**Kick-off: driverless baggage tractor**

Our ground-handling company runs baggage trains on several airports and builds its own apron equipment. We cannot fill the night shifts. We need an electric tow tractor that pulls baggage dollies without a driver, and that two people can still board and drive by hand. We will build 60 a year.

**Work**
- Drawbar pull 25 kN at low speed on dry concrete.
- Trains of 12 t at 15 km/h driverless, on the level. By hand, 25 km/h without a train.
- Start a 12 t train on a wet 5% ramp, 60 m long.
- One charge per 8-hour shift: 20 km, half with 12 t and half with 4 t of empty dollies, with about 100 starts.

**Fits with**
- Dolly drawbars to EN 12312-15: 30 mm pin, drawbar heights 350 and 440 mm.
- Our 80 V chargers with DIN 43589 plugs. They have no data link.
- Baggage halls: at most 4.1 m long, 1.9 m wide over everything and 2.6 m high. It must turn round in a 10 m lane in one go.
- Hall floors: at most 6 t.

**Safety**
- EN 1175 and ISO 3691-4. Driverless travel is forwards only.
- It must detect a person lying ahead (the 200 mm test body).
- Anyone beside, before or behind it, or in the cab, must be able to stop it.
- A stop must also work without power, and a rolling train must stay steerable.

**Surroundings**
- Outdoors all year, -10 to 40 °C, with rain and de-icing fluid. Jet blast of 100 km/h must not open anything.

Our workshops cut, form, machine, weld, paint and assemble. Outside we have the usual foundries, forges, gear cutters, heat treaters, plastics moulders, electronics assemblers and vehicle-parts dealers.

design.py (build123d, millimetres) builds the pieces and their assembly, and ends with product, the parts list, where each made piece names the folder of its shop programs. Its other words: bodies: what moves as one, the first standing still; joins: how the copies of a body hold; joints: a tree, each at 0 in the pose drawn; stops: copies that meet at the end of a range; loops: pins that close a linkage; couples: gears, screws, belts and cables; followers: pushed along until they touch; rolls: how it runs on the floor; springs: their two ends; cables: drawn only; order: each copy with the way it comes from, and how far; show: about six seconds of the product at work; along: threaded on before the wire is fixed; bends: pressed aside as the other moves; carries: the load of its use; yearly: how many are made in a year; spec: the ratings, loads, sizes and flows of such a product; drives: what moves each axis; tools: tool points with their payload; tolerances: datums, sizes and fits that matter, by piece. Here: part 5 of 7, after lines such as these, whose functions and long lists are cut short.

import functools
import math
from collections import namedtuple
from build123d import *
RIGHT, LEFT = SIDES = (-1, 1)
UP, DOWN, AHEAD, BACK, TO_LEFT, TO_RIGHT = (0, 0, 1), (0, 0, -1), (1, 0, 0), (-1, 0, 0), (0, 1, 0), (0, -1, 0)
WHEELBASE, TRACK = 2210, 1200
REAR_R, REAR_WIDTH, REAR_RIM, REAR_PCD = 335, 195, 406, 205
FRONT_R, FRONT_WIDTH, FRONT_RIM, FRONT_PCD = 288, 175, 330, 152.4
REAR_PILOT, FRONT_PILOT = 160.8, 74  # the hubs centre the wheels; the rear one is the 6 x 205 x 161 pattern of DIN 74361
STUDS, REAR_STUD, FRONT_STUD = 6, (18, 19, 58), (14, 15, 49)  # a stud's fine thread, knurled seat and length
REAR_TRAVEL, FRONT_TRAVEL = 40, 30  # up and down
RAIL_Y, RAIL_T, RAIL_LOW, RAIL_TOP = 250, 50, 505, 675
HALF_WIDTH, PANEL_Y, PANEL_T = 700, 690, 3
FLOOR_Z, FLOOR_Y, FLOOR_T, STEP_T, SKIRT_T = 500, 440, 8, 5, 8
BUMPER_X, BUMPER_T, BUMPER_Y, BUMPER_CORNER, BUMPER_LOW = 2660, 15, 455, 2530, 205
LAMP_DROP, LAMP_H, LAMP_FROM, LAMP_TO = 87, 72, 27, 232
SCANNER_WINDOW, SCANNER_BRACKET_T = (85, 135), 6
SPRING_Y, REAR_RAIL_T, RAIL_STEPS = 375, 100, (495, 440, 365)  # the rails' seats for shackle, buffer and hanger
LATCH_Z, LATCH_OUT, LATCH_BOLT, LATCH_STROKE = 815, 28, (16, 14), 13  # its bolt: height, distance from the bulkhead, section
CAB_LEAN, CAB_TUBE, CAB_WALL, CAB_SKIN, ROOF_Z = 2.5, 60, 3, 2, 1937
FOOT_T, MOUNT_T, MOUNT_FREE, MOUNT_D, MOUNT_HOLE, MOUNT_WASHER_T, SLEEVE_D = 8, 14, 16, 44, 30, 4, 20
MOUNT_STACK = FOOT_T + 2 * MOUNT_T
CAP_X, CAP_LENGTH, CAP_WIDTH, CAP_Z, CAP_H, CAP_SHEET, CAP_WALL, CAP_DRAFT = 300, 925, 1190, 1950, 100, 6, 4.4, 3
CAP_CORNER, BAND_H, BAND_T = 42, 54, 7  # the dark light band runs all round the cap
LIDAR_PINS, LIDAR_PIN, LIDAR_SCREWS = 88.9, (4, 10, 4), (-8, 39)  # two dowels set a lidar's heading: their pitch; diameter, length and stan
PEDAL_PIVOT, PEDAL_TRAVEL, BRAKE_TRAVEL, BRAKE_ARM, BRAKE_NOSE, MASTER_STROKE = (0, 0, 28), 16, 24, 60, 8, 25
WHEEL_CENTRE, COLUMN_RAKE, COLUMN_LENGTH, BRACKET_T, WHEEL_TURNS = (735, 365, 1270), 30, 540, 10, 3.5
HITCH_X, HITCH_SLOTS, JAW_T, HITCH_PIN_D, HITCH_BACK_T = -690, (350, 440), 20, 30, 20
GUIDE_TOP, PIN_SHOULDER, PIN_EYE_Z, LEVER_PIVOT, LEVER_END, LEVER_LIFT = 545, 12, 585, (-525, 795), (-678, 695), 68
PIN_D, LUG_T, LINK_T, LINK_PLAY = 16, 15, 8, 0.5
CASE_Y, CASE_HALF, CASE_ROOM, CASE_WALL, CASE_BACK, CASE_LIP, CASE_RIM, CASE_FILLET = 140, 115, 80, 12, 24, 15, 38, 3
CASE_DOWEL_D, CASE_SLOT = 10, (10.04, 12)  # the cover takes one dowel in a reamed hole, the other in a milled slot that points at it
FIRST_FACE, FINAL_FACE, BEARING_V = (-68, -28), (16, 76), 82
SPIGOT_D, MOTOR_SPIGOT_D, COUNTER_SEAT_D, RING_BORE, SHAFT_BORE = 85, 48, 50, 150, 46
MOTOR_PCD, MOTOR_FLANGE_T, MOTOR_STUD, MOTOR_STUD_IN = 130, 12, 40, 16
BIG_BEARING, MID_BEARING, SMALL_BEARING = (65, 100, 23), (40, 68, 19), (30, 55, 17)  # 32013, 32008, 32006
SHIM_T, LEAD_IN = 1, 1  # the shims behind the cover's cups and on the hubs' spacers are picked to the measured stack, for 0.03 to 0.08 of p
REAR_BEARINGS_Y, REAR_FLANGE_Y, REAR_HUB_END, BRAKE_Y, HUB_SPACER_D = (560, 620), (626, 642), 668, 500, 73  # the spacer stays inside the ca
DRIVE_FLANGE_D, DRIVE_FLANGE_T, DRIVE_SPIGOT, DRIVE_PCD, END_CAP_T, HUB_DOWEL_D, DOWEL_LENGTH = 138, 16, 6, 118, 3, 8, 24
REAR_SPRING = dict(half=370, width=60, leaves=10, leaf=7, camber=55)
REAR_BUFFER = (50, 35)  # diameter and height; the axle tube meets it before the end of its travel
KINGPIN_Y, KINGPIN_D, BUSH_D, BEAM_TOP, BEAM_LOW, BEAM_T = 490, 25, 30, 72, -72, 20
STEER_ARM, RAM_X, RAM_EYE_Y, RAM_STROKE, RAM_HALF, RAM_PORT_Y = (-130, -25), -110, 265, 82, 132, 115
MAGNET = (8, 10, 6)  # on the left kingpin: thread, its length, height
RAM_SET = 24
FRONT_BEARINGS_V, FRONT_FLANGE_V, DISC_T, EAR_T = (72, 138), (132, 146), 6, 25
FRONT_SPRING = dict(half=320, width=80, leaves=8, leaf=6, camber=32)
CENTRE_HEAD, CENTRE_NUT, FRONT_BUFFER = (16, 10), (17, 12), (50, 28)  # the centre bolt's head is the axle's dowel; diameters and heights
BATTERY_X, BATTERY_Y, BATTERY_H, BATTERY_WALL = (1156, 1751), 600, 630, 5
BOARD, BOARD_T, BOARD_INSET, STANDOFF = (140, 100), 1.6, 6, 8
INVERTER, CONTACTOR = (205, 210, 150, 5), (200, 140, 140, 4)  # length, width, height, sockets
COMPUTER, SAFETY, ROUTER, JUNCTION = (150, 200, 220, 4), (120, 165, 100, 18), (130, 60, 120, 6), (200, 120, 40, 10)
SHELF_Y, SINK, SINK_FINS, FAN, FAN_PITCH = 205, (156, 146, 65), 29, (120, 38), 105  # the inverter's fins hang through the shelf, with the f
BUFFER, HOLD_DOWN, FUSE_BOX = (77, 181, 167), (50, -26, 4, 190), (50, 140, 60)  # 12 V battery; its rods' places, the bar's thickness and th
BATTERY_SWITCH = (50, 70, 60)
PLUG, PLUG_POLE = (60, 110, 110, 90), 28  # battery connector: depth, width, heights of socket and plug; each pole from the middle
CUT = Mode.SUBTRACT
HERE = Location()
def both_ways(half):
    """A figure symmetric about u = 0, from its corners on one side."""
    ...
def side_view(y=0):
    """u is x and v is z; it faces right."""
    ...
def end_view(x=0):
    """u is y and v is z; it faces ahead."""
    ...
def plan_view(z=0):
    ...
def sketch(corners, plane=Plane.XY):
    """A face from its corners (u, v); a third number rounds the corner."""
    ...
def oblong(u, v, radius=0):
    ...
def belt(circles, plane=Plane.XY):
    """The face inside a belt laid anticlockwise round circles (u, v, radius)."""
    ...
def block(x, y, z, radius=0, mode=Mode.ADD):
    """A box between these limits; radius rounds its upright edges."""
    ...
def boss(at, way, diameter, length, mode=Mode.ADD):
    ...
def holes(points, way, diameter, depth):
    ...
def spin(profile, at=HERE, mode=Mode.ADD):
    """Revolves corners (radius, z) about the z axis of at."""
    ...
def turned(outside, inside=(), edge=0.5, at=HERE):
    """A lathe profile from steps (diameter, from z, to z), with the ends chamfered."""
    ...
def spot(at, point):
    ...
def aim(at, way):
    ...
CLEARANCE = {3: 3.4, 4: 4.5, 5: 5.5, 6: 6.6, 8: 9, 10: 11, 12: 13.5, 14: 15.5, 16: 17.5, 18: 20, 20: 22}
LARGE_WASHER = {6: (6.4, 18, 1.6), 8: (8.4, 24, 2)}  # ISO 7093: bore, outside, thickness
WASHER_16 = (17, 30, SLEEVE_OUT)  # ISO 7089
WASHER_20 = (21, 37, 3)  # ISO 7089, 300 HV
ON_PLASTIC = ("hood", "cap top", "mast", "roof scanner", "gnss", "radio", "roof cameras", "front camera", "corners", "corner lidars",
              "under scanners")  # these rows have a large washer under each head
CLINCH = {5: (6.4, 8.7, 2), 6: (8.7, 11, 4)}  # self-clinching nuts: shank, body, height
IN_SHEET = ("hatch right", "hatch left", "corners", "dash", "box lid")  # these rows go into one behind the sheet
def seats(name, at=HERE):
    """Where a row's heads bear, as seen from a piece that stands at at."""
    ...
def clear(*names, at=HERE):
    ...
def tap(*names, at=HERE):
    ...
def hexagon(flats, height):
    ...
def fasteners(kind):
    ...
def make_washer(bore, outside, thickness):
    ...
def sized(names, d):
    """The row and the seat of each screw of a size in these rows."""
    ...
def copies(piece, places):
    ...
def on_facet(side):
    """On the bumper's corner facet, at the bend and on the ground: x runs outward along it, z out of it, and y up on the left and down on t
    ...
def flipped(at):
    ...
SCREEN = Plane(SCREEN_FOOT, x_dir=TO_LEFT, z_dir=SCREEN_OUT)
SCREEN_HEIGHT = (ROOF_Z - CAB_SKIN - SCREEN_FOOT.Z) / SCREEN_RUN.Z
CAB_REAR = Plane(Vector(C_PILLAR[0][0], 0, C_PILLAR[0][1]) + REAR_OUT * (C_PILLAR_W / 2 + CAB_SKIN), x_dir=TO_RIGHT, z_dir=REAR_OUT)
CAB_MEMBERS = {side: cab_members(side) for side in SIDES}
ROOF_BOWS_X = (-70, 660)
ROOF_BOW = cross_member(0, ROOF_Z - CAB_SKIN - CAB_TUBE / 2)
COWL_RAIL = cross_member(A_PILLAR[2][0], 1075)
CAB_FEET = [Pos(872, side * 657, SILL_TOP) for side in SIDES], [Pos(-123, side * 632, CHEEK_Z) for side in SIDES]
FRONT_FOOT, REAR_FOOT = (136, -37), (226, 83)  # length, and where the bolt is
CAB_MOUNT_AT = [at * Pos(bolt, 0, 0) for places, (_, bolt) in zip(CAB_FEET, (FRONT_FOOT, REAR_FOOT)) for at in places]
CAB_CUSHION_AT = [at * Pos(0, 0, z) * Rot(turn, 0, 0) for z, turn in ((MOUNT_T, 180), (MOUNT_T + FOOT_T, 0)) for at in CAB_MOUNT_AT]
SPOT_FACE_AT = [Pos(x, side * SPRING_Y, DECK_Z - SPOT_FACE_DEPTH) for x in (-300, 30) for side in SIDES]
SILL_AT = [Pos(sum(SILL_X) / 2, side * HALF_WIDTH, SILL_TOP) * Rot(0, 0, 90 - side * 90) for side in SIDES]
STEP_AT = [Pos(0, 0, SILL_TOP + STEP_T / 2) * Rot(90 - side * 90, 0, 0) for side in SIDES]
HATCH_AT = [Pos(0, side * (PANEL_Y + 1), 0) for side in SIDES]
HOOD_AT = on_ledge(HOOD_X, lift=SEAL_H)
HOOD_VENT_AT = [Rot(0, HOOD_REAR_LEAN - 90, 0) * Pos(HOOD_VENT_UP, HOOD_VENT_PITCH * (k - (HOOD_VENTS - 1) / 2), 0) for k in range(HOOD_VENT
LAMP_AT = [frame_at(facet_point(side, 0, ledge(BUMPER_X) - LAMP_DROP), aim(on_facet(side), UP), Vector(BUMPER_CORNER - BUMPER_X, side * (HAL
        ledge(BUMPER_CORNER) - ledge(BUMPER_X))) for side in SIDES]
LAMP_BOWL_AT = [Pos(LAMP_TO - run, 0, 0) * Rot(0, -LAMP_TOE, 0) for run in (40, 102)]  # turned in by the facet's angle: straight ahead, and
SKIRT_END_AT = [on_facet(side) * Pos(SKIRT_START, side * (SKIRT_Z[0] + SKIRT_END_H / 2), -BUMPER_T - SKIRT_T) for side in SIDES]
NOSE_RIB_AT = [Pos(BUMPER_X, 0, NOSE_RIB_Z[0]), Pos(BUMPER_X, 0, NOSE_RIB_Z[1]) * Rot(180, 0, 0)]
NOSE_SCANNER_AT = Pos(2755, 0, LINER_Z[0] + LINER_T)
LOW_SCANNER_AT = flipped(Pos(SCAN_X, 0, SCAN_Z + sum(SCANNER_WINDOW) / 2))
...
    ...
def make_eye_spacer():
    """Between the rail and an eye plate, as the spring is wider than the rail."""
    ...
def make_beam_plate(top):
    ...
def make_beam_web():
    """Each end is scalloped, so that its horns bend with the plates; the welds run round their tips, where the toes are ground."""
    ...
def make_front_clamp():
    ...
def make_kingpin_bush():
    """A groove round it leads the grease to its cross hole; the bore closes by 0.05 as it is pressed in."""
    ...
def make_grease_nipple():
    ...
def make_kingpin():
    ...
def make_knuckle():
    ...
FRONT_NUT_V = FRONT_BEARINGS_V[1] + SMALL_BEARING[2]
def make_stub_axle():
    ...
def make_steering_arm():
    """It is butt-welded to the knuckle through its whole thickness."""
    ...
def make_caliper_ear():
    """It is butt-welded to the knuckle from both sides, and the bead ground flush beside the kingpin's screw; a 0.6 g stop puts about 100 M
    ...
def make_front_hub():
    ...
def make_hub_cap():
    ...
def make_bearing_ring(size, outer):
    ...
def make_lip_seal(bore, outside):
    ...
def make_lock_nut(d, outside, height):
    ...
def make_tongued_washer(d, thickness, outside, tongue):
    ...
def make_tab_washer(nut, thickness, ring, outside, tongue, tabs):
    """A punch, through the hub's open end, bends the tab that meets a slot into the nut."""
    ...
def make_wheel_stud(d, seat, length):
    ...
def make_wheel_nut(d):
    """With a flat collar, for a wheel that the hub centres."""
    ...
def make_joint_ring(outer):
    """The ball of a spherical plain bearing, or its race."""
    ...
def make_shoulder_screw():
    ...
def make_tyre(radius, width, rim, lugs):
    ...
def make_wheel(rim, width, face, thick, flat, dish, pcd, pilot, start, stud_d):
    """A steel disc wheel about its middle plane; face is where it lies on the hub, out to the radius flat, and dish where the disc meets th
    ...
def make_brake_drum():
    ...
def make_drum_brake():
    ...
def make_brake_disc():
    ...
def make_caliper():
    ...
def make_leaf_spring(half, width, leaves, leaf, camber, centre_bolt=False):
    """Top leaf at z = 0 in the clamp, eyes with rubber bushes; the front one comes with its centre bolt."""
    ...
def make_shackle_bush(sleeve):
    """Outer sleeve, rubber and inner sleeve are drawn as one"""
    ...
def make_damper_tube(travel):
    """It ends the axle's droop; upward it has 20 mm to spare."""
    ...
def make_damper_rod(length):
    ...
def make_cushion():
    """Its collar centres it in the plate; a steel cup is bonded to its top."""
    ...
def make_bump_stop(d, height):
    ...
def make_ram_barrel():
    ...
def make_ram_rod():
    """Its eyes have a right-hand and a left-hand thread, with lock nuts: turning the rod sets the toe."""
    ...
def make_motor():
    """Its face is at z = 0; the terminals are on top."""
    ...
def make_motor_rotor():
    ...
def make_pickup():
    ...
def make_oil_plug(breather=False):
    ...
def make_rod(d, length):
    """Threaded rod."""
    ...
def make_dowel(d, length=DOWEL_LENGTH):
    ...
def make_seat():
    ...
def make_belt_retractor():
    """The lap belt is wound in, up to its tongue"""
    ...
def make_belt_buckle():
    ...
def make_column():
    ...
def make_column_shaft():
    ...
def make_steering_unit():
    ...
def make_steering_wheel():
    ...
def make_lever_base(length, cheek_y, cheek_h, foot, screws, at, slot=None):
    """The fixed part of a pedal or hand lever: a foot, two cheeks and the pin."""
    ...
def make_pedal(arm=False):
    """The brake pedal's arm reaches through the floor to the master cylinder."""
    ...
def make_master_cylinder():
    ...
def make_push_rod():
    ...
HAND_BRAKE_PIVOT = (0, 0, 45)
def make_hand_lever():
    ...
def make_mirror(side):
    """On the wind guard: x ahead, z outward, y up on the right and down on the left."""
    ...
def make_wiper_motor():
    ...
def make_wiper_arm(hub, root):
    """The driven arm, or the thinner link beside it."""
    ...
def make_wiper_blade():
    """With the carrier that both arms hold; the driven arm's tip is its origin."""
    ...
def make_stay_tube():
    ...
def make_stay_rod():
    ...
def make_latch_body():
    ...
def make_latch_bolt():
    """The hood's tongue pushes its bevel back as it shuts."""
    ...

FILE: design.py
def make_release_guide():
    """For a 22.5 mm hole."""
    with BuildPart() as guide:
        turned([(20, -48, -16), (22, -16, 0), (30, 0, 8)])
        holes([(0, 0, -48)], UP, 8.1, 58)
        holes([(0, 0, -40)], UP, 12.1, 6 + LATCH_STROKE)
    return guide.part


def make_release_handle():
    with BuildPart() as handle:
        turned([(12, -40, -34), (8, -34, 36)])
        turned([(18, -35, 35)], edge=3, at=Pos(0, 0, 40) * OUTWARD[LEFT])
    return handle.part


LAMP_BOWL_D, LAMP_BOWL_DEPTH = 48, 20
TURN_LENS = (LAMP_FROM + 6, LAMP_FROM + 68)


def make_lamp_body():
    with BuildPart() as body:
        block((LAMP_FROM + 1, LAMP_TO - 1), pair(LAMP_H / 2 - 1), (-BUMPER_T - 24, -1), 10)
        block((LAMP_TO - 70, LAMP_TO - 30), pair(LAMP_H / 2 + 22), (-BUMPER_T - 6, -BUMPER_T), 8)
        for at in LAMP_BOWL_AT:
            holes([spot(at, (0, 0, -LAMP_BOWL_DEPTH))], aim(at, UP), LAMP_BOWL_D, 2 * LAMP_BOWL_DEPTH)
            for y in pair(20):  # aiming screws
                boss((at.position.X, y, -BUMPER_T - 24), DOWN, 8, 6)
        block(TURN_LENS, pair(27), (-8, 0), 8, CUT)
        clear("lamps", at=LAMP_AT[1])
    return body.part


def make_head_lens():
    with BuildPart() as lens:
        spin([(0, -LAMP_BOWL_DEPTH), (LAMP_BOWL_D / 2, -LAMP_BOWL_DEPTH), (LAMP_BOWL_D / 2, -15), (12, -6, 20), (0, -6)])
    return lens.part


def make_turn_lens():
    with BuildPart() as lens:
        block(TURN_LENS, pair(27), (-8, 2), 8)
    return lens.part


def make_side_lamp_base():
    with BuildPart() as base:
        block(pair(75), pair(18), (0, LAMP_FOOT_T), 6)
        block(pair(32), (-18, 3), (0, 125), 6)
        holes([spot(seat, (0, 0, -LAMP_FOOT_T)) for seat in seats("side lamps", SIDE_LAMP_AT[1])], UP, 14, 1.5)
        clear("side lamps", at=SIDE_LAMP_AT[1])
    return base.part


def make_side_lamp():
    with BuildPart() as lamp:
        block(pair(45), (3, 87), (50, 145))
        fillet(lamp.edges(), 14)
    return lamp.part


def make_tail_lamp():
    with BuildPart() as lamp:
        block(pair(38), pair(70), (0, 42), 16)
        chamfer(lamp.faces().sort_by(Axis.Z)[-1].edges(), 6)
        tap("tail lamps", at=TAIL_LAMP_AT[1])
    return lamp.part


def make_light_bar(length):
    with BuildPart() as bar:
        extrude(sketch(oblong(pair(length / 2), pair(BAND_H / 2), 6), end_view()), BAND_T)
        for k in range(1, 5):  # joints between its segments
            block((5, 8), [length * (k / 5 - 0.5) + j for j in pair(2)], pair(30), mode=CUT)
    return bar.part


def make_button(head):
    """For a 22.5 mm hole; the panel's face is at z = -2 under a collar, else at 0."""
    with BuildPart() as button:
        spin([(0, -48), (10, -48), (10, -16), (11, -16), (11, 0), (15, 0), (15, 12), (head / 2, 14), (head / 2, 30 if head > 30 else 18, 3),
              (0, 33 if head > 30 else 19)])
    return button.part


def make_lever_switch():
    """For a 22.5 mm hole; its lever is drawn as one with it"""
    with BuildPart() as switch:
        spin([(0, -48), (10, -48), (10, -16), (11, -16), (11, 0), (18, 0), (18, 6), (6, 26), (5, 60), (12, 66), (12, 92, 8), (0, 92)])
    return switch.part


def make_key_switch():
    """For a 22.5 mm hole; its key is drawn as one with it"""
    with BuildPart() as switch:
        turned([(20, -48, -16), (22, -16, 0), (30, 0, 14)])
        extrude(sketch(both_ways([(4, 14), (4, 20), (12, 24, 3), (12, 44, 8)]), side_view()), 2, both=True)
    return switch.part


def make_horn():
    with BuildPart() as horn:
        extrude(belt([(0, 0, 12), (0, 62, 12)], end_view()), -3)
        turned([(40, 3, 26), (90, 26, 42)], edge=2, at=Rot(0, -90, 0))
        clear("horn", at=HORN_AT)
    return horn.part


def make_button_collar():
    with BuildPart() as collar:
        turned([(64, 0, 2)], [(22.3, 0, 2)], 0)
    return collar.part


def make_button_nut():
    with BuildPart() as nut:
        hexagon(28, 6)
        holes([(0, 0, 0)], UP, 22, 6)
    return nut.part


# ---------------------------------------------------------------- bought sensors and electrics
def make_lidar_base():
    with BuildPart() as base:
        turned([(103, 0, 20)], edge=1.5)
        holes(grid(pair(LIDAR_PINS / 2), [0], [0]), UP, LIDAR_PIN[0], LIDAR_PIN[1] - LIDAR_PIN[2])
        tap("corner lidars", at=LIDAR_AT[0])
    return base.part


def make_lidar_head():
    with BuildPart() as head:
        turned([(100, 20, 58), (103, 58, 72)], edge=1.5)
    return head.part


def make_under_scanner():
    with BuildPart() as scanner:
        spin([(0, 0), (42, 0), (42, 30), (36, 32), (30, 52, 4), (0, 52)])
        tap("under scanners", at=UNDER_SCANNER_AT[0])
    return scanner.part


def make_roof_scanner_base():
    with BuildPart() as base:
        turned([(140, 0, 26)], edge=2)
        tap("roof scanner", at=ROOF_SCANNER_AT)
    return base.part


def make_roof_scanner():
    with BuildPart() as scanner:
        spin([(0, 26), (74, 26), (82, 40), (82, 84), (80, 86), (82, 88), (82, 152, 4), (0, 152)])
    return scanner.part


def make_nose_scanner():
    low, high = SCANNER_WINDOW
    with BuildPart() as scanner:
        block((-60, 52), pair(56), (0, low), 25)
        spin([(0, low), (40, low), (52, high), (54, high + 2), (54, 152, 4), (0, 152)])
        tap("nose scanner", at=NOSE_SCANNER_AT)
    return scanner.part


def make_gnss_antenna():
    with BuildPart() as antenna:
        spin([(0, 0), (84, 0), (84, 14, 5), (58, 22, 20), (46, 42, 18), (0, 44)])
        tap("gnss", at=GNSS_AT[0])
    return antenna.part


def make_radio_antenna():
    with BuildPart() as antenna:
        spin([(0, 0), (34, 0), (34, 20), (31, 22), (31, 112, 8), (0, 112)])
        tap("radio", at=RADIO_AT[0])
    return antenna.part


def make_roof_camera():
    with BuildPart() as camera:
        turned([(46, 0, 40)], edge=1)
        block(pair(26), pair(26), (40, 96), 12)
        boss((-26, 0, 68), BACK, 30, 8)
        tap("roof cameras", at=ROOF_CAMERA_AT[0])
    return camera.part


def make_front_camera():
    with BuildPart() as camera:
        block(pair(10), pair(24), (0, 24), 4)
        turned([(16, 24, 30)])
        tap("front camera", at=FRONT_CAMERA_AT)
    return camera.part


def make_screen_camera():
    with BuildPart() as camera:
        loft([sketch(oblong(pair(half), (low, 60), 20), plan_view(z)) for z, half, low in ((0, 95, -75), (-60, 80, -20))], ruled=True)
    return camera.part


def make_road_camera():
    """It looks down through its ring of lamps."""
    with BuildPart() as camera:
        block((-6, 0), pair(62), pair(18))
        block((-80, 0), pair(34), (-50, 45), 6)
        turned([(40, -76, -62), (76, -62, -50)], at=Pos(-42, 0, 0))
        clear("road cameras", at=ROAD_CAMERA_AT[0])
    return camera.part


def make_angle_sensor():
    with BuildPart() as sensor:
        block(pair(28), (-56, 0), (0, 6), 8)
        turned([(52, 0, 24)], edge=1)
        holes([(0, 0, 0)], UP, KINGPIN_D + 4, MAGNET[2] + 1.5)
        clear("angle sensor", at=ANGLE_SENSOR_AT)
    return sensor.part


def make_sensor_magnet():
    """It turns with the kingpin, 1.5 under the sensor's face."""
    with BuildPart() as magnet:
        hexagon(13, MAGNET[2])
        boss((0, 0, 0), DOWN, *MAGNET[:2])
    return magnet.part


def make_display():
    with BuildPart() as display:
        extrude(sketch(oblong(pair(110), (16, 146), 10),
                       Plane((-38, 0, 0), x_dir=TO_RIGHT, z_dir=(-math.cos(math.radians(COLUMN_RAKE)), 0, math.sin(math.radians(COLUMN_RAKE))))), -28)
        extrude(sketch([(-18, 0), (24, 0), (24, 60), (12, 60), (-18, 10)], side_view()), 76, both=True)  # foot
        tap("display", at=DISPLAY_AT)
    return display.part


def socket(size, k, at=HERE):
    """The top of a sealed unit's socket; they stand in rows across it."""
    x, y, high, count = size
    abreast = min(count, y // 27)
    return spot(at, (x / 4 - 38 * (k // abreast), y * ((k % abreast + 0.5) / abreast - 0.5), high + 14))


def make_case(size, screws, at, fins=0):
    """A sealed unit that is screwed on from below, with its sockets on top."""
    x, y, high, sockets = size
    with BuildPart() as case:
        block(pair(x / 2), pair(y / 2), (0, high), 8)
        for k in range(fins):
            block((10 - x / 2, 0), [(y - 30) * (k / (fins - 1) - 0.5) + j for j in pair(1.5)], (high, high + 12))
        for k in range(sockets):
            boss(socket(size, k), DOWN, 20, 14)
        tap(screws, at=at)
    return case.part


def make_inverter():
    """Its power stage lies on a finned base: about 18 W/K with the fan, so 42 K of rise at its rated 750 W of loss."""
    x, y, high = SINK
    with BuildPart() as inverter:
        add(make_case(INVERTER, "inverter", INVERTER_AT))
        for k in range(SINK_FINS):
            block([(x - 1.5) * (k / (SINK_FINS - 1) - 0.5) + j for j in pair(0.75)], pair(y / 2), (-high, 0))
        for u, v, _ in grid(pair(FAN_PITCH / 2), pair(FAN_PITCH / 2), [0]):
            block((u - 4, u + 4), (v - 5, v + 5), (-high, 0))
        tap("fan", at=INVERTER_AT)
    return inverter.part


def make_fan():
    """Its rotor is drawn as one with its frame and guard"""
    side, high = FAN
    with BuildPart() as fan:
        block(pair(side / 2), pair(side / 2), (0, 4), 6)
        boss((0, 0, 0), UP, side, high)
        holes([(0, 0, 0)], UP, side - 4, high)
        boss((0, 0, 3), UP, 50, high - 3)
        for turn in range(0, 360, 60):
            extrude(sketch([(-14, 6), (-12, 6), (14, 30), (12, 30)], Plane(Rot(0, 0, turn) * end_view(18).location)), 36)
            extrude(sketch(oblong((20, side / 2 - 1), pair(1)), Plane(Pos(0, 0, high) * Rot(0, 0, turn))), -2)
        for d in range(64, side - 8, 14):
            turned([(d + 2, high - 2, high)], [(d - 2, high - 2, high)], 0)
        clear("fan", at=FAN_AT)
    return fan.part


def make_buffer_battery():
    x, y, high = BUFFER
    with BuildPart() as battery:
        block(pair(x / 2), pair(y / 2), (0, high), 4)
        block(pair(x / 2 - 5), (y / 2 - 36, y / 2 - 4), (high, high + 16), 4)  # cover of its terminals
    return battery.part


def gland(k):
    """On the fuse box: the end of one of the five in front, or of the three underneath."""
    x, _, high = FUSE_BOX
    return (x + 10, 26 * (k - 2), 0) if k < 5 else (x / 2 + 5, 22 * (k - 7), -high / 2 - 10)


def bulkhead_case(size, screws, at):
    x, y, high = size
    extrude(sketch(oblong(pair(y / 2 + 22), pair(12), 6), end_view()), 4)
    extrude(sketch(oblong(pair(y / 2), pair(high / 2), 6), end_view()), x)
    clear(screws, at=at)


def make_fuse_box():
    with BuildPart() as box:
        bulkhead_case(FUSE_BOX, "fuse box", FUSE_BOX_AT)
        for k in range(8):
            boss(gland(k), BACK if k < 5 else UP, 20, 12)
    return box.part


def switch_gland(k):
    """On the battery switch: the end of one of the two in front, or of the three underneath."""
    x, _, high = BATTERY_SWITCH
    return (x + 10, 34 * (k - 0.5), 0) if k < 2 else (x / 2 + 5, 22 * (k - 3), -high / 2 - 10)


def make_battery_switch():
    with BuildPart() as switch:
        bulkhead_case(BATTERY_SWITCH, "battery switch", BATTERY_SWITCH_AT)
        for k in range(5):
            boss(switch_gland(k), BACK if k < 2 else UP, 20 if k < 2 else 14, 12)
    return switch.part


def side_socket(side, k, out=0):
    """The end of one of a junction box's sockets."""
    x, y, _, count = JUNCTION
    return (x - 12) * ((k + 0.5) / count - 0.5), side * (y / 2 + 12 + out), 24


def make_junction_box():
    x, y, high, count = JUNCTION
    with BuildPart() as case:
        block(pair(x / 2), pair(y / 2), (0, high), 6)
        for side in SIDES:
            for k in range(count):
                boss(side_socket(side, k), (0, -side, 0), 14, 12)
        tap("roof junction", at=JUNCTION_AT[2])
    return case.part


def bay_foot(at):
    block(pair(135), pair(45), (0, 6), 10)
    clear("front bay", at=at)


def make_steering_pump():
    with BuildPart() as pump:
        bay_foot(PUMP_AT)
        block(pair(66), pair(31), (6, 136), 6)
        turned([(124, -160, -30), (100, -30, 30), (116, 30, 170)], edge=4, at=Pos(0, 0, 71) * OUTWARD[LEFT])
    return pump.part


def make_converter():
    with BuildPart() as converter:
        bay_foot(CONVERTER_AT)
        block(pair(95), pair(120), (6, 70), 6)
        for y in range(-108, 110, 18):
            block(pair(90), (y - 2, y + 2), (70, 92))
    return converter.part


def make_brake_unit():
    with BuildPart() as unit:
        bay_foot(BRAKE_UNIT_AT)
        block((-90, 10), pair(55), (6, 95), 6)
        boss((10, 0, 52), AHEAD, 80, 88)
        block((-80, 0), pair(40), (95, 135), 14)  # fluid
    return unit.part


def make_battery_socket():
    depth, width, high, _ = PLUG
    with BuildPart() as body:
        block(pair(depth / 2), pair(width / 2), (-high, 0), 8)
        block((-24, 10), pair(width / 2 - 6), (-60, 0), 6, CUT)
        tap("plug", at=PLUG_AT)
    return body.part


def make_battery_plug():
    """It is pulled straight up by its grip."""
    depth, width, _, high = PLUG
    with BuildPart() as plug:
        block(pair(depth / 2 - 2), pair(width / 2), (0, high), 8)
        block((-23.8, 9.8), pair(width / 2 - 6.2), (-58, 0), 6)
        block((-depth / 2 - 55, 0), pair(width / 2), (high - 16, high), 14)
        block((-depth / 2 - 37, -depth / 2), pair(width / 2 - 10), (0, high), 8, CUT)
    return plug.part


CELL, CELLS = (83, 196, 590), (7, 6)


def make_battery():
    cells = [((i - (CELLS[0] - 1) / 2) * CELL[0], (k - (CELLS[1] - 1) / 2) * CELL[1]) for i in range(CELLS[0])
             for k in range(CELLS[1]) if k or 0 < i < CELLS[0] - 1]  # two places hold the lead-outs
    with BuildPart() as battery:
        block(pair(CELLS[0] * CELL[0] / 2), pair(CELLS[1] * CELL[1] / 2), (0, CELL[2] - 8))
        with BuildSketch(plan_view(CELL[2] - 8)), Locations(cells):
            Rectangle(CELL[0] - 3, CELL[1] - 4)
        extrude(amount=8)
        with BuildSketch(plan_view(CELL[2])):
            with Locations(cells):
                Circle(15)  # vent caps
            with Locations([(x, y + CELL[1] / 2) for x, y in cells if y < 2 * CELL[1]]):
                Rectangle(24, 84)  # cell links
        extrude(amount=12)
    return battery.part


def make_clinch_nut(d):
    shank, body, height = CLINCH[d]
    with BuildPart() as nut:
        turned([(shank, -0.9, 0), (body, 0, height)], [(d, -0.9, height)], 0)
    return nut.part


def make_rivet_nut():
    """The bulge that setting raises behind the wall is left off"""
    with BuildPart() as nut:
        turned([(RIVET_NUT_D, -14, 0), (13, 0, 1.5)], [(6, -14, -8), (7, -8, 1.5)], 0)
    return nut.part


def make_grommet(hole, sheet=PANEL_T):
    """Its outer lip lies on the sheet, at z = 0."""
    with BuildPart() as grommet:
        r = hole / 2
        spin([(r - 2, 2, 0.8), (r + 3, 2, 0.8), (r + 3, 0), (r, 0), (r, -sheet), (r + 1, -sheet), (r - 0.5, -sheet - 3), (r - 2, -sheet - 3)])
    return grommet.part


def make_standoff():
    with BuildPart() as standoff:
        turned([(4.2, 0, STANDOFF)], [(3, 0, STANDOFF)], 0)
    return standoff.part


# ---------------------------------------------------------------- assembly
def lift(places, *heights):
    return [at * Pos(0, 0, z) for at in places for z in heights]


def across(y):
    return [Pos(0, side * y, 0) for side in SIDES]


def fixed(joint, places):
    return [at * joint for at in places]


CLINCH_AT = {d: [flipped(seat * Pos(0, 0, -ROWS[name].grip)) for name, seat in sized(IN_SHEET, d)] for d in CLINCH}
BIG_BEARING_AT = [*lift([CASE_AT], -BEARING_V - BIG_BEARING[2], BEARING_V), *lift(REAR_END_AT, *REAR_BEARINGS_Y)]
MID_BEARING_AT = [*lift([COUNTER_AT], -BEARING_V - MID_BEARING[2], BEARING_V), *lift(FRONT_END_AT, FRONT_BEARINGS_V[0])]
SMALL_BEARING_AT = [*lift(FRONT_END_AT, FRONT_BEARINGS_V[1]), *lift([MOTOR_AT], *[CASE_HALF + z for _, z, _ in PINION_JOURNALS])]
REAR_WHEEL_AT, FRONT_WHEEL_AT = lift(REAR_END_AT, TRACK / 2), lift(FRONT_END_AT, TRACK / 2 - KINGPIN_Y)
REAR_STUD_AT = [at * Pos(p) for at in REAR_END_AT for p in round_z(REAR_PCD, STUDS, REAR_FLANGE_Y[0], 30)]
FRONT_STUD_AT = [at * Pos(p) for at in FRONT_END_AT for p in round_z(FRONT_PCD, STUDS, FRONT_FLANGE_V[0])]
REAR_WHEEL_FACE, REAR_WHEEL_T, FRONT_WHEEL_FACE, FRONT_WHEEL_T = REAR_FLANGE_Y[1] + 8, 10, FRONT_FLANGE_V[1] + DISC_T, 8
BUTTON_FACE_AT = [STOP_AT[0], *lift(STOP_AT[1:], 2)]

BUTTON_NUT_AT = [*lift(STOP_AT[:3] + BUTTON_AT, -PANEL_T - 6), *lift(DASH_HOLE_AT, -DASH_SHEET - 6), *lift([REAR_STOP_AT], -CAB_SKIN - 6)]
SCREEN_CAMERA_AT = SCREEN.location * Pos(0, SCREEN_HEIGHT - 150, 0)
STEER_PLAY = (-RAM_STROKE - RAM_SET, RAM_STROKE - RAM_SET)

if __name__ == "__main__":
    assembly = Compound(children=[
        *copies(make_centre_member(), across(RAIL_Y)),  # Centre member
        *copies(make_frame_shim(), across(RAIL_Y)),  # Frame shim
        *copies(make_front_rail(), across(RAIL_Y)),  # Front rail
        *copies(make_outrigger(), OUTRIGGER_AT),  # Outrigger
        HERE * make_cross_plate(),  # Cross plate-1
        HERE * make_belly_tie(),  # Belly tie-1
        *copies(make_rear_rail(), across(SPRING_Y)),  # Rear rail
        HERE * make_rear_tie(),  # Rear tie-1
        HERE * make_tail_plate(),  # Tail plate-1
        *copies(make_frame_post(), FRAME_POST_AT),  # Frame post
        *copies(make_damper_ledge(), LEDGE_AT),  # Damper ledge
        HERE * make_counterweight(),  # Counterweight-1
        HERE * make_deck_cover(),  # Deck cover-1
        HERE * make_front_bulkhead(),  # Front bulkhead-1
        HERE * make_dash_bulkhead(),  # Dash bulkhead-1
        HERE * make_rear_bulkhead(),  # Rear bulkhead-1
        HERE * make_equipment_tray(),  # Equipment tray-1
        *copies(make_sill(), SILL_AT),  # Sill
        HERE * make_floor(),  # Floor-1
        *copies(make_step_plate(), STEP_AT),  # Step plate
        HERE * make_heel_panel(),  # Heel panel-1
        HERE * make_arch_strip(RIGHT),  # Right arch strip-1
        HERE * make_arch_strip(LEFT),  # Left arch strip-1
        HERE * make_side_panel(RIGHT),  # Right side panel-1
        HERE * make_side_panel(LEFT),  # Left side panel-1
        HERE * make_cowl_strip(RIGHT),  # Right cowl strip-1
        HERE * make_cowl_strip(LEFT),  # Left cowl strip-1
        HERE * make_cowl_plate(),  # Cowl plate-1
        *copies(make_hatch(), HATCH_AT),  # Battery hatch
        HERE * make_bumper(),  # Bumper-1
        on_facet(RIGHT) * make_skirt_plate(RIGHT),  # Right skirt plate-1
        on_facet(LEFT) * make_skirt_plate(LEFT),  # Left skirt plate-1
        on_facet(RIGHT) * make_skirt(RIGHT),  # Right skirt-1
        on_facet(LEFT) * make_skirt(LEFT),  # Left skirt-1
        *copies(make_skirt_end(), SKIRT_END_AT),  # Skirt end
        HERE * make_nose(),  # Nose-1
        HERE * make_nose_top(),  # Nose top-1
        *copies(make_nose_rib(), NOSE_RIB_AT),  # Nose rib
        HERE * make_grille(),  # Grille-1
        HERE * make_slot_backing(),  # Slot backing-1
        HERE * make_recess_liner(),  # Recess liner-1
        *copies(make_lamp_body(), LAMP_AT),  # Lamp body
        *copies(make_head_lens(), [at * bowl for at in LAMP_AT for bowl in LAMP_BOWL_AT]),  # Head lens
        *copies(make_turn_lens(), LAMP_AT),  # Turn lens
        HOOD_AT * make_hood(),  # Hood-1
        HOOD_AT * make_hood_seal(),  # Hood seal-1
        *copies(make_hood_vent(), [HOOD_AT * at for at in HOOD_VENT_AT]),  # Hood vent
        HERE * make_hood_arm(RIGHT),  # Right hood arm-1
        HERE * make_hood_arm(LEFT),  # Left hood arm-1
        *copies(make_hood_lug(), HOOD_LUG_AT),  # Hood lug
        *copies(make_pin(10, HINGE_GRIP), HINGE_PIN_AT),  # Hinge pin
        *copies(make_pin(10, STAY_GRIP), STAY_PIN_AT),  # Stay pin
        *copies(make_clip(10), clip_at(HINGE_PIN_AT, 10, HINGE_GRIP) + clip_at(STAY_PIN_AT, 10, STAY_GRIP)),  # Small clip
        LATCH_AT * make_latch_body(),  # Latch body-1
        LATCH_AT * make_latch_bolt(),  # Latch bolt-1
        RELEASE_AT * make_release_guide(),  # Release guide-1
        RELEASE_AT * make_release_handle(),  # Release handle-1
        STAY_AT * make_stay_tube(),  # Stay tube-1
        STAY_AT * make_stay_rod(),  # Stay rod-1
        CAB_MEMBERS[RIGHT]["foot post"].at * make_cab_post("foot post", RIGHT),  # Right foot post-1
        CAB_MEMBERS[LEFT]["foot post"].at * make_cab_post("foot post", LEFT),  # Left foot post-1
        *copies(make_cab_post("waist post", LEFT), [flipped(CAB_MEMBERS[RIGHT]["waist post"].at), CAB_MEMBERS[LEFT]["waist post"].at]),  # Waist post
        *copies(make_cab_post("screen post", LEFT), [flipped(CAB_MEMBERS[RIGHT]["screen post"].at), CAB_MEMBERS[LEFT]["screen post"].at]),  # Screen post
        CAB_MEMBERS[RIGHT]["roof rail"].at * make_cab_post("roof rail", RIGHT),  # Right roof rail-1
        CAB_MEMBERS[LEFT]["roof rail"].at * make_cab_post("roof rail", LEFT),  # Left roof rail-1
        CAB_MEMBERS[RIGHT]["rear post"].at * make_cab_post("rear post", RIGHT),  # Right rear post-1
        CAB_MEMBERS[LEFT]["rear post"].at * make_cab_post("rear post", LEFT),  # Left rear post-1
        *copies(make_cab_tube(ROOF_BOW), [Pos(x, 0, 0) * ROOF_BOW.at for x in ROOF_BOWS_X]),  # Roof bow
        COWL_RAIL.at * make_cab_tube(COWL_RAIL),  # Cowl rail-1
        *copies(make_cab_skin(), CAB_SKIN_AT),  # Cab skin
        *copies(make_drip_rail(), DRIP_RAIL_AT),  # Drip rail
        HERE * make_screen_frame(),  # Screen frame-1
        HERE * make_rear_panel(),  # Rear panel-1
        HERE * make_roof(),  # Roof-1
        *copies(make_cab_foot(*FRONT_FOOT), lift(CAB_FEET[0], MOUNT_T)),  # Front foot
        *copies(make_cab_foot(*REAR_FOOT), lift(CAB_FEET[1], MOUNT_T)),  # Rear foot
        *copies(make_cab_cushion(), CAB_CUSHION_AT),  # Cab cushion
        *copies(make_washer(CLEARANCE[12], MOUNT_D, MOUNT_WASHER_T), lift(CAB_MOUNT_AT, MOUNT_STACK)),  # Mount washer
        SCREEN.location * make_windscreen(),  # Windscreen-1
        CAB_REAR.location * make_rear_window(),  # Rear window-1
        SCREEN_CAMERA_AT * make_screen_camera(),  # Screen camera-1
        WIPER_AT * make_wiper_motor(),  # Wiper motor-1
        WIPER_AT * make_wiper_arm(30, 11),  # Wiper arm-1
        WIPER_LINK_AT * make_wiper_arm(16, 6),  # Wiper link-1
        WIPER_AT * Pos(*WIPER_TIP, 0) * make_wiper_blade(),  # Wiper blade-1
        MIRROR_AT[0] * make_mirror(RIGHT),  # Right mirror-1
        MIRROR_AT[1] * make_mirror(LEFT),  # Left mirror-1
        *copies(make_side_lamp_base(), SIDE_LAMP_AT),  # Side lamp base
        *copies(make_side_lamp(), SIDE_LAMP_AT),  # Side lamp
        *copies(make_tail_lamp(), TAIL_LAMP_AT),  # Tail lamp
        REVERSE_LAMP_AT * make_tail_lamp(),  # Reversing lamp-1
        HORN_AT * make_horn(),  # Horn-1
        *copies(make_cap_post(), [Pos(x, y, ROOF_Z) for x, y in CAP_POSTS + MAST_POSTS]),  # Cap post
        CAP_AT * make_roof_cap(),  # Roof cap-1
        *copies(make_light_bar(CAP_WIDTH - 90), LIGHT_BAR_AT[CAP_WIDTH - 90]),  # Long light bar
        *copies(make_light_bar(CAP_LENGTH - 90), LIGHT_BAR_AT[CAP_LENGTH - 90]),  # Short light bar
        *copies(make_band_corner(), BAND_CORNER_AT),  # Band corner
        HERE * make_mast(),  # Mast-1
        HERE * make_pod(),  # Sensor pod-1
        CORNER_AT[0] * make_corner_housing(RIGHT),  # Right corner housing-1
        CORNER_AT[1] * make_corner_housing(LEFT),  # Left corner housing-1
        *copies(make_lidar_base(), LIDAR_AT),  # Lidar base
        *copies(make_lidar_head(), LIDAR_AT),  # Lidar head
        *copies(make_dowel(*LIDAR_PIN[:2]), LIDAR_PIN_AT),  # Lidar dowel
        *copies(make_under_scanner(), UNDER_SCANNER_AT),  # Corner scanner
        ROOF_SCANNER_AT * make_roof_scanner_base(),  # Roof scanner base-1
        ROOF_SCANNER_AT * make_roof_scanner(),  # Roof scanner-1
        *copies(make_nose_scanner(), [NOSE_SCANNER_AT, LOW_SCANNER_AT]),  # Safety scanner
        HERE * make_scanner_bracket(),  # Scanner bracket-1
        *copies(make_gnss_antenna(), GNSS_AT),  # Satellite antenna
        *copies(make_radio_antenna(), RADIO_AT),  # Radio antenna
        *copies(make_roof_camera(), ROOF_CAMERA_AT),  # Roof camera
        FRONT_CAMERA_AT * make_front_camera(),  # Front camera-1
        *copies(make_road_camera(), ROAD_CAMERA_AT),  # Road camera
        *copies(make_button(40), BUTTON_FACE_AT),  # Stop button
        *copies(make_button(29), [*BUTTON_AT, DASH_RESET_AT]),  # Reset button
        KEY_SWITCH_AT * make_key_switch(),  # Key switch-1
        *copies(make_lever_switch(), SWITCH_AT),  # Lever switch
        *copies(make_button_collar(), STOP_AT[1:]),  # Stop collar
        *copies(make_button_nut(), BUTTON_NUT_AT),  # Button nut
        HERE * make_dash(),  # Dash-1
        DISPLAY_AT * make_display(),  # Display-1
        HERE * make_column_bracket(),  # Column bracket-1
        COLUMN_AT * make_column(),  # Steering column-1
        COLUMN_AT * make_column_shaft(),  # Column shaft-1
        COLUMN_AT * make_steering_unit(),  # Steering unit-1
        COLUMN_AT * make_column_cover(),  # Column cover-1
        COLUMN_AT * make_steering_wheel(),  # Steering wheel-1
        PEDAL_AT[0] * make_lever_base(50, 28, PEDAL_PIVOT[2], (64, 6), "pedals", PEDAL_AT[0]),  # Pedal base-1
        PEDAL_AT[0] * Pos(PEDAL_PIVOT) * make_pedal(),  # Pedal-1
        PEDAL_AT[1] * make_lever_base(50, 28, PEDAL_PIVOT[2], (64, 6), "pedals", PEDAL_AT[1], BRAKE_SLOT),  # Brake pedal base-1
        PEDAL_AT[1] * Pos(PEDAL_PIVOT) * make_pedal(arm=True),  # Brake pedal-1
        PEDAL_AT[1] * make_master_cylinder(),  # Master cylinder-1
        PEDAL_AT[1] * make_push_rod(),  # Push rod-1
        HAND_BRAKE_AT * make_lever_base(85, 12, HAND_BRAKE_PIVOT[2], (28, 5), "hand brake", HAND_BRAKE_AT),  # Hand brake base-1
        HAND_BRAKE_AT * Pos(HAND_BRAKE_PIVOT) * make_hand_lever(),  # Hand brake lever-1
        *copies(make_seat(), SEAT_AT),  # Seat
        *copies(make_belt_retractor(), RETRACTOR_AT),  # Belt retractor
        *copies(make_belt_buckle(), BUCKLE_AT),  # Belt buckle
        *copies(make_hip_rail(), HIP_RAIL_AT),  # Hip rail
        *copies(make_hip_rail_foot(), HIP_RAIL_AT),  # Hip rail foot
        HERE * make_hitch_back(),  # Hitch back-1
        Pos(HITCH_X, 0, JAW_Z[0]) * make_jaw(True),  # Lower jaw-1
        *copies(make_jaw(), [Pos(HITCH_X, 0, z) for z in JAW_Z[1:]]),  # Jaw
        Pos(HITCH_X, 0, JAW_Z[2] + JAW_T) * make_pin_guide(),  # Pin guide-1
        Pos(HITCH_X, 0, GUIDE_TOP) * make_hitch_pin(),  # Hitch pin-1
        *copies(make_lever_lug(), across(LINK_OFFSET)),  # Lever lug
        LEVER_STOP_AT * make_lever_stop(),  # Lever stop-1
        PLUNGER_AT * make_plunger_body(),  # Plunger body-1
        PLUNGER_AT * make_plunger_pin(),  # Plunger pin-1
        LEVER_AT * make_lever(),  # Hitch lever-1
        LEVER_AT * Pos(0, LEVER_BACK, 0) * make_lever_handle(),  # Lever handle-1
        *copies(make_link((HITCH_EYES[1] - HITCH_EYES[0]).length), HITCH_LINK_AT),  # Hitch link
        *copies(make_pin(PIN_D, PIN_GRIP), PIN_AT),  # Link pin
        *copies(make_clip(PIN_D), clip_at(PIN_AT, PIN_D, PIN_GRIP)),  # Large clip
        BATTERY_AT * make_battery_tray(),  # Battery tray-1
        *copies(make_battery_wall(), [BATTERY_AT * Pos(k, 0, 0) for k in pair(BATTERY_HALF - BATTERY_WALL / 2)]),  # Battery wall
        *copies(make_battery_lug(), across(RAIL_Y)),  # Battery lug
        BATTERY_AT * Pos(0, 0, BATTERY_WALL) * make_battery(),  # Battery-1
        PLUG_AT * make_battery_socket(),  # Battery socket-1
        PLUG_AT * make_battery_plug(),  # Battery plug-1
        HERE * make_shelf(),  # Inverter shelf-1
        INVERTER_AT * make_inverter(),  # Inverter-1
        FAN_AT * make_fan(),  # Fan-1
        CONTACTOR_AT * make_case(CONTACTOR, "contactor", CONTACTOR_AT),  # Contactor box-1
        PUMP_AT * make_steering_pump(),  # Steering pump-1
        CONVERTER_AT * make_converter(),  # Converter-1
        FUSE_BOX_AT * make_fuse_box(),  # Fuse box-1
        BATTERY_SWITCH_AT * make_battery_switch(),  # Battery switch-1
        BUFFER_AT * make_battery_nest(),  # Battery nest-1
        BUFFER_AT * make_buffer_battery(),  # Buffer battery-1
        BUFFER_AT * Pos(0, HOLD_DOWN[1], BUFFER[2]) * make_hold_down(),  # Hold-down bar-1
        *copies(make_rod(6, HOLD_DOWN[3]), lift(HOLD_DOWN_AT, HOLD_DOWN[3])),  # Hold-down rod
        BRAKE_UNIT_AT * make_brake_unit(),  # Brake actuator-1
        *copies(make_box_mount(), BOX_MOUNT_AT),  # Box mount
        BOX_AT * make_box(),  # Control box-1
        BOX_AT * make_box_back(),  # Control box back-1
        BOX_AT * make_box_lid(),  # Control box lid-1
        COMPUTER_AT * make_case(COMPUTER, "box units", COMPUTER_AT, 12),  # Computer-1
        SAFETY_AT * make_case(SAFETY, "box units", SAFETY_AT),  # Safety controller-1
        ROUTER_AT * make_case(ROUTER, "box units", ROUTER_AT),  # Router-1
        *copies(make_junction_box(), JUNCTION_AT),  # Junction box
        BOARD_AT * make_board(),  # Interface board-1
        *copies(make_standoff(), [BOARD_AT * Pos(u, v, -STANDOFF) for u, v in BOARD_HOLES]),  # Standoff
        CASE_AT * make_gear_case(RIGHT),  # Gear case-1
        CASE_AT * make_gear_case(LEFT),  # Gear case cover-1
        *copies(make_dowel(CASE_DOWEL_D), lift([CASE_AT * Pos(p) for p in CASE_DOWELS], -DOWEL_LENGTH / 2)),  # Dowel
        *copies(make_oil_plug(), [CASE_AT * Pos(p) for p in OIL_PLUGS[:2]]),  # Oil plug
        CASE_AT * Pos(OIL_PLUGS[2]) * make_oil_plug(breather=True),  # Breather-1
        *copies(make_pickup(), [CASE_AT * Pos(p) for p in PICKUPS]),  # Speed pickup
        MOTOR_AT * make_motor(),  # Motor-1
        ROTOR_AT * make_motor_rotor(),  # Motor rotor-1
        ROTOR_AT * Pos(0, 0, CASE_HALF) * make_motor_pinion(),  # Motor pinion-1
        *copies(make_rod(10, MOTOR_STUD), MOTOR_STUD_AT),  # Motor stud
        COUNTER_AT * make_countershaft(),  # Countershaft-1
        COUNTER_AT * make_first_gear(),  # First gear-1
        COUNTER_AT * Pos(0, 0, (FIRST_HUB + FIRST_FACE[1]) / 2) * make_key(),  # Gear key-1
        CASE_AT * make_final_gear(),  # Final gear-1
        CASE_AT * make_differential(),  # Differential-1
        CASE_AT * Pos(0, 0, BEARING_V + BIG_BEARING[2]) * make_washer(SPIGOT_D + 1, BIG_BEARING[1] - 0.2, SHIM_T),  # Large shim-1
        COUNTER_AT * Pos(0, 0, COUNTER_END) * make_washer(COUNTER_RELIEF[0] + 0.5, MID_BEARING[1] - 0.2, SHIM_T),  # Middle shim-1
        MOTOR_AT * Pos(0, 0, CASE_HALF + PINION_JOURNALS[1][2]) * make_washer(MOTOR_SPIGOT_D + 0.5, SMALL_BEARING[1] - 0.2, SHIM_T),  # Small shim-1
        *copies(make_side_gear(), [CASE_AT * Pos(0, 0, DIFF_MIDDLE) * Rot(turn, 0, 0) for turn in (180, 0)]),  # Side gear

        REAR_END_AT[0] * make_half_shaft(RIGHT),  # Long half shaft-1
        REAR_END_AT[1] * make_half_shaft(LEFT),  # Short half shaft-1
        *copies(make_drive_flange(), REAR_END_AT),  # Drive flange
        *copies(make_dowel(HUB_DOWEL_D), lift([at * Pos(p) for at in REAR_END_AT for p in HUB_DOWELS], -DOWEL_LENGTH / 2)),  # Hub dowel
        *copies(make_end_cap(), REAR_END_AT),  # End cap
        *copies(make_tube_flange(), TUBE_FLANGE_AT),  # Tube flange
        REAR_END_AT[0] * make_axle_tube(RIGHT),  # Long axle tube-1
        REAR_END_AT[1] * make_axle_tube(LEFT),  # Short axle tube-1
        *copies(make_axle_end(), REAR_END_AT),  # Axle end
        *copies(make_brake_flange(), REAR_END_AT),  # Brake flange
        *copies(make_spring_seat(), [REAR_AXLE * at for at in across(SPRING_Y)]),  # Spring seat
        *copies(make_rear_hub(), REAR_END_AT),  # Rear hub
        *copies(make_tab_washer(HUB_NUT, *HUB_TAB), lift(REAR_END_AT, REAR_NUT_Y)),  # Hub tab washer
        *copies(make_lock_nut(*HUB_NUT), lift(REAR_END_AT, REAR_NUT_Y + HUB_TAB[0])),  # Hub lock nut
        *copies(make_lip_seal(80, BIG_BEARING[1]), lift(REAR_END_AT, REAR_BEARINGS_Y[0] - 12)),  # Rear hub seal
        *copies(make_drum_brake(), REAR_END_AT),  # Drum brake
        *copies(make_hub_spacer(), lift(REAR_END_AT, REAR_BEARINGS_Y[0] + BIG_BEARING[2])),  # Hub spacer
        *copies(make_washer(BIG_BEARING[0] + 0.2, HUB_SPACER_D, SHIM_T), lift(REAR_END_AT, REAR_BEARINGS_Y[1] - SHIM_T)),  # Hub shim
        *copies(make_brake_drum(), REAR_END_AT),  # Brake drum
        *copies(make_wheel(REAR_RIM, REAR_WIDTH, REAR_WHEEL_FACE - TRACK / 2, REAR_WHEEL_T, 153, 14, REAR_PCD, REAR_PILOT + 0.4, 30, REAR_STUD[0]), REAR_WHEEL_AT),  # Rear wheel
        *copies(make_wheel_stud(*REAR_STUD), REAR_STUD_AT),  # Rear wheel stud
        *copies(make_wheel_nut(REAR_STUD[0]), lift(REAR_STUD_AT, REAR_WHEEL_FACE + REAR_WHEEL_T - REAR_FLANGE_Y[0])),  # Rear wheel nut
        *copies(make_tyre(REAR_R, REAR_WIDTH, REAR_RIM, 28), REAR_WHEEL_AT),  # Rear tyre
        *copies(make_leaf_spring(**REAR_SPRING), REAR_SPRING_AT),  # Rear leaf spring
        *copies(make_u_bolt(), U_BOLT_AT),  # U-bolt
        *copies(make_rear_clamp(), REAR_CLAMP_AT),  # Rear clamp plate
        *copies(make_hanger(), HANGER_AT),  # Spring hanger
        *copies(make_shackle_hanger(), SHACKLE_HANGER_AT),  # Shackle hanger
        *copies(make_shackle(), SHACKLE_AT),  # Shackle plate
        *copies(make_shackle_bush(REAR_SLEEVE), SHACKLE_BUSH_AT),  # Shackle bush
        *copies(make_shackle_bush(FRONT_SLEEVE), RAIL_BUSH_AT),  # Rail bush
        *copies(make_damper_tube(REAR_TRAVEL), DAMPER_AT[:2]),  # Damper tube
        *copies(make_damper_rod(DAMPER_LENGTHS[0]), DAMPER_AT[:2]),  # Damper rod
        *copies(make_damper_tube(FRONT_TRAVEL), DAMPER_AT[2:]),  # Front damper tube
        *copies(make_damper_rod(DAMPER_LENGTHS[2]), DAMPER_AT[2:]),  # Front damper rod
        *copies(make_cushion(), CUSHION_AT),  # Damper cushion
        *copies(make_bump_stop(*REAR_BUFFER), BUMP_STOP_AT[:2]),  # Rear bump stop
        *copies(make_bump_stop(*FRONT_BUFFER), BUMP_STOP_AT[2:]),  # Front bump stop
        FRONT_AXLE * make_beam_plate(True),  # Beam top-1
        FRONT_AXLE * make_beam_plate(False),  # Beam bottom-1
        FRONT_AXLE * make_beam_web(),  # Beam web-1
        *copies(make_kingpin_bush(), BUSH_AT),  # Kingpin bush
        *copies(make_grease_nipple(), NIPPLE_AT),  # Grease nipple
        *copies(make_kingpin(), KNUCKLE_AT),  # Kingpin
        *copies(make_knuckle(), FRONT_END_AT),  # Knuckle
        *copies(make_stub_axle(), FRONT_END_AT),  # Stub axle
        *copies(make_steering_arm(), FRONT_END_AT),  # Steering arm
        *copies(make_caliper_ear(), FRONT_END_AT),  # Caliper ear
        *copies(make_caliper(), FRONT_END_AT),  # Brake caliper
        *copies(make_front_hub(), FRONT_END_AT),  # Front hub
        *copies(make_lip_seal(50, MID_BEARING[1]), lift(FRONT_END_AT, FRONT_BEARINGS_V[0] - 11)),  # Front hub seal
        *copies(make_tongued_washer(SPINDLE_NUT[0], TONGUED_T, 40, SPINDLE_TAB[3]), lift(FRONT_END_AT, FRONT_NUT_V)),  # Tongued washer
        *copies(make_tab_washer(SPINDLE_NUT, *SPINDLE_TAB), lift(FRONT_END_AT, FRONT_NUT_V + TONGUED_T)),  # Spindle tab washer
        *copies(make_lock_nut(*SPINDLE_NUT), lift(FRONT_END_AT, FRONT_NUT_V + TONGUED_T + SPINDLE_TAB[0])),  # Spindle nut
        *copies(make_hub_cap(), FRONT_END_AT),  # Hub cap
        *copies(make_brake_disc(), FRONT_END_AT),  # Brake disc
        *copies(make_wheel(FRONT_RIM, FRONT_WIDTH, FRONT_WHEEL_FACE + KINGPIN_Y - TRACK / 2, FRONT_WHEEL_T, 114, 34, FRONT_PCD, FRONT_PILOT + 0.4, 0, FRONT_STUD[0]), FRONT_WHEEL_AT),  # Front wheel
        *copies(make_tyre(FRONT_R, FRONT_WIDTH, FRONT_RIM, 0), FRONT_WHEEL_AT),  # Front tyre
        *copies(make_wheel_stud(*FRONT_STUD), FRONT_STUD_AT),  # Wheel stud
        *copies(make_wheel_nut(FRONT_STUD[0]), lift(FRONT_STUD_AT, FRONT_WHEEL_FACE + FRONT_WHEEL_T - FRONT_FLANGE_V[0])),  # Wheel nut
        RAM_AT * make_ram_barrel(),  # Steering ram-1
        RAM_AT * Pos(0, -RAM_SET, 0) * make_ram_rod(),  # Ram rod-1
        *copies(make_steering_link(), STEER_LINK_AT),  # Steering link
        *copies(make_joint_ring(False), BALL_JOINT_AT),  # Joint ball
        *copies(make_joint_ring(True), BALL_JOINT_AT),  # Joint race
        *copies(make_shoulder_screw(), lift(BALL_JOINT_AT, PIN_GRIP / 2)),  # Shoulder screw
        ANGLE_SENSOR_AT * make_angle_sensor(),  # Angle sensor-1
        KNUCKLE_AT[1] * Pos(0, 0, BEAM_TOP + BEAM_T) * make_sensor_magnet(),  # Sensor magnet-1
        *copies(make_leaf_spring(**FRONT_SPRING, centre_bolt=True), FRONT_SPRING_AT),  # Front leaf spring
        *copies(make_front_clamp(), FRONT_SPRING_AT),  # Front clamp plate
        *copies(make_eye_plate(), EYE_PLATE_AT),  # Eye plate
        *copies(make_eye_spacer(), EYE_SPACER_AT),  # Eye spacer
        *copies(make_bearing_ring(BIG_BEARING, False), BIG_BEARING_AT),  # Large cone
        *copies(make_bearing_ring(BIG_BEARING, True), BIG_BEARING_AT),  # Large cup
        *copies(make_bearing_ring(MID_BEARING, False), MID_BEARING_AT),  # Middle cone
        *copies(make_bearing_ring(MID_BEARING, True), MID_BEARING_AT),  # Middle cup
        *copies(make_bearing_ring(SMALL_BEARING, False), SMALL_BEARING_AT),  # Small cone
        *copies(make_bearing_ring(SMALL_BEARING, True), SMALL_BEARING_AT),  # Small cup
        *copies(make_washer(*LARGE_WASHER[6]), [seat for _, seat in sized(ON_PLASTIC, 6)]),  # Washer M6
        *copies(make_washer(*LARGE_WASHER[8]), [seat for _, seat in sized(ON_PLASTIC, 8)]),  # Washer M8
        *copies(make_washer(*WASHER_16), lift(BALL_JOINT_AT, -PIN_GRIP / 2 - WASHER_16[2])),  # Washer M16
        *copies(make_washer(*WASHER_20), SPOT_FACE_AT),  # Washer M20
        *copies(make_clinch_nut(5), CLINCH_AT[5]),  # Clinch nut M5
        *copies(make_clinch_nut(6), CLINCH_AT[6]),  # Clinch nut M6
        *copies(make_rivet_nut(), lift(seats("side lamps"), -LAMP_FOOT_T)),  # Rivet nut
        *copies(make_washer(13, SLEEVE_D, MOUNT_STACK), CAB_MOUNT_AT),  # Pad sleeve
        *copies(make_grommet(20), GROMMET_AT[20]),  # Grommet 20
        *copies(make_grommet(36), GROMMET_AT[36]),  # Grommet 36
        *copies(make_grommet(48), GROMMET_AT[48]),  # Grommet 48
        *copies(make_grommet(70, FLOOR_T), GROMMET_AT[70]),  # Grommet 70
        *fasteners("Bolt M8x16"),  # Bolt M8x16
        *fasteners("Bolt M8x20"),  # Bolt M8x20
        *fasteners("Bolt M8x25"),  # Bolt M8x25
        *fasteners("Bolt M8x30"),  # Bolt M8x30
        *fasteners("Bolt M10x20"),  # Bolt M10x20
        *fasteners("Bolt M10x25"),  # Bolt M10x25
        *fasteners("Bolt M10x30"),  # Bolt M10x30
        *fasteners("Bolt M10x35"),  # Bolt M10x35
        *fasteners("Cap screw M10x50"),  # Cap screw M10x50
        *fasteners("Bolt M10x100"),  # Bolt M10x100
        *fasteners("Bolt M12x20"),  # Bolt M12x20
        *fasteners("Bolt M12x30"),  # Bolt M12x30
        *fasteners("Bolt M12x35"),  # Bolt M12x35
        *fasteners("Bolt M12x45"),  # Bolt M12x45
        *fasteners("Bolt M12x60"),  # Bolt M12x60
        *fasteners("Bolt M12x90"),  # Bolt M12x90
        *fasteners("Bolt M16x35"),  # Bolt M16x35
        *fasteners("Bolt M16x45"),  # Bolt M16x45
        *fasteners("Bolt M16x90"),  # Bolt M16x90
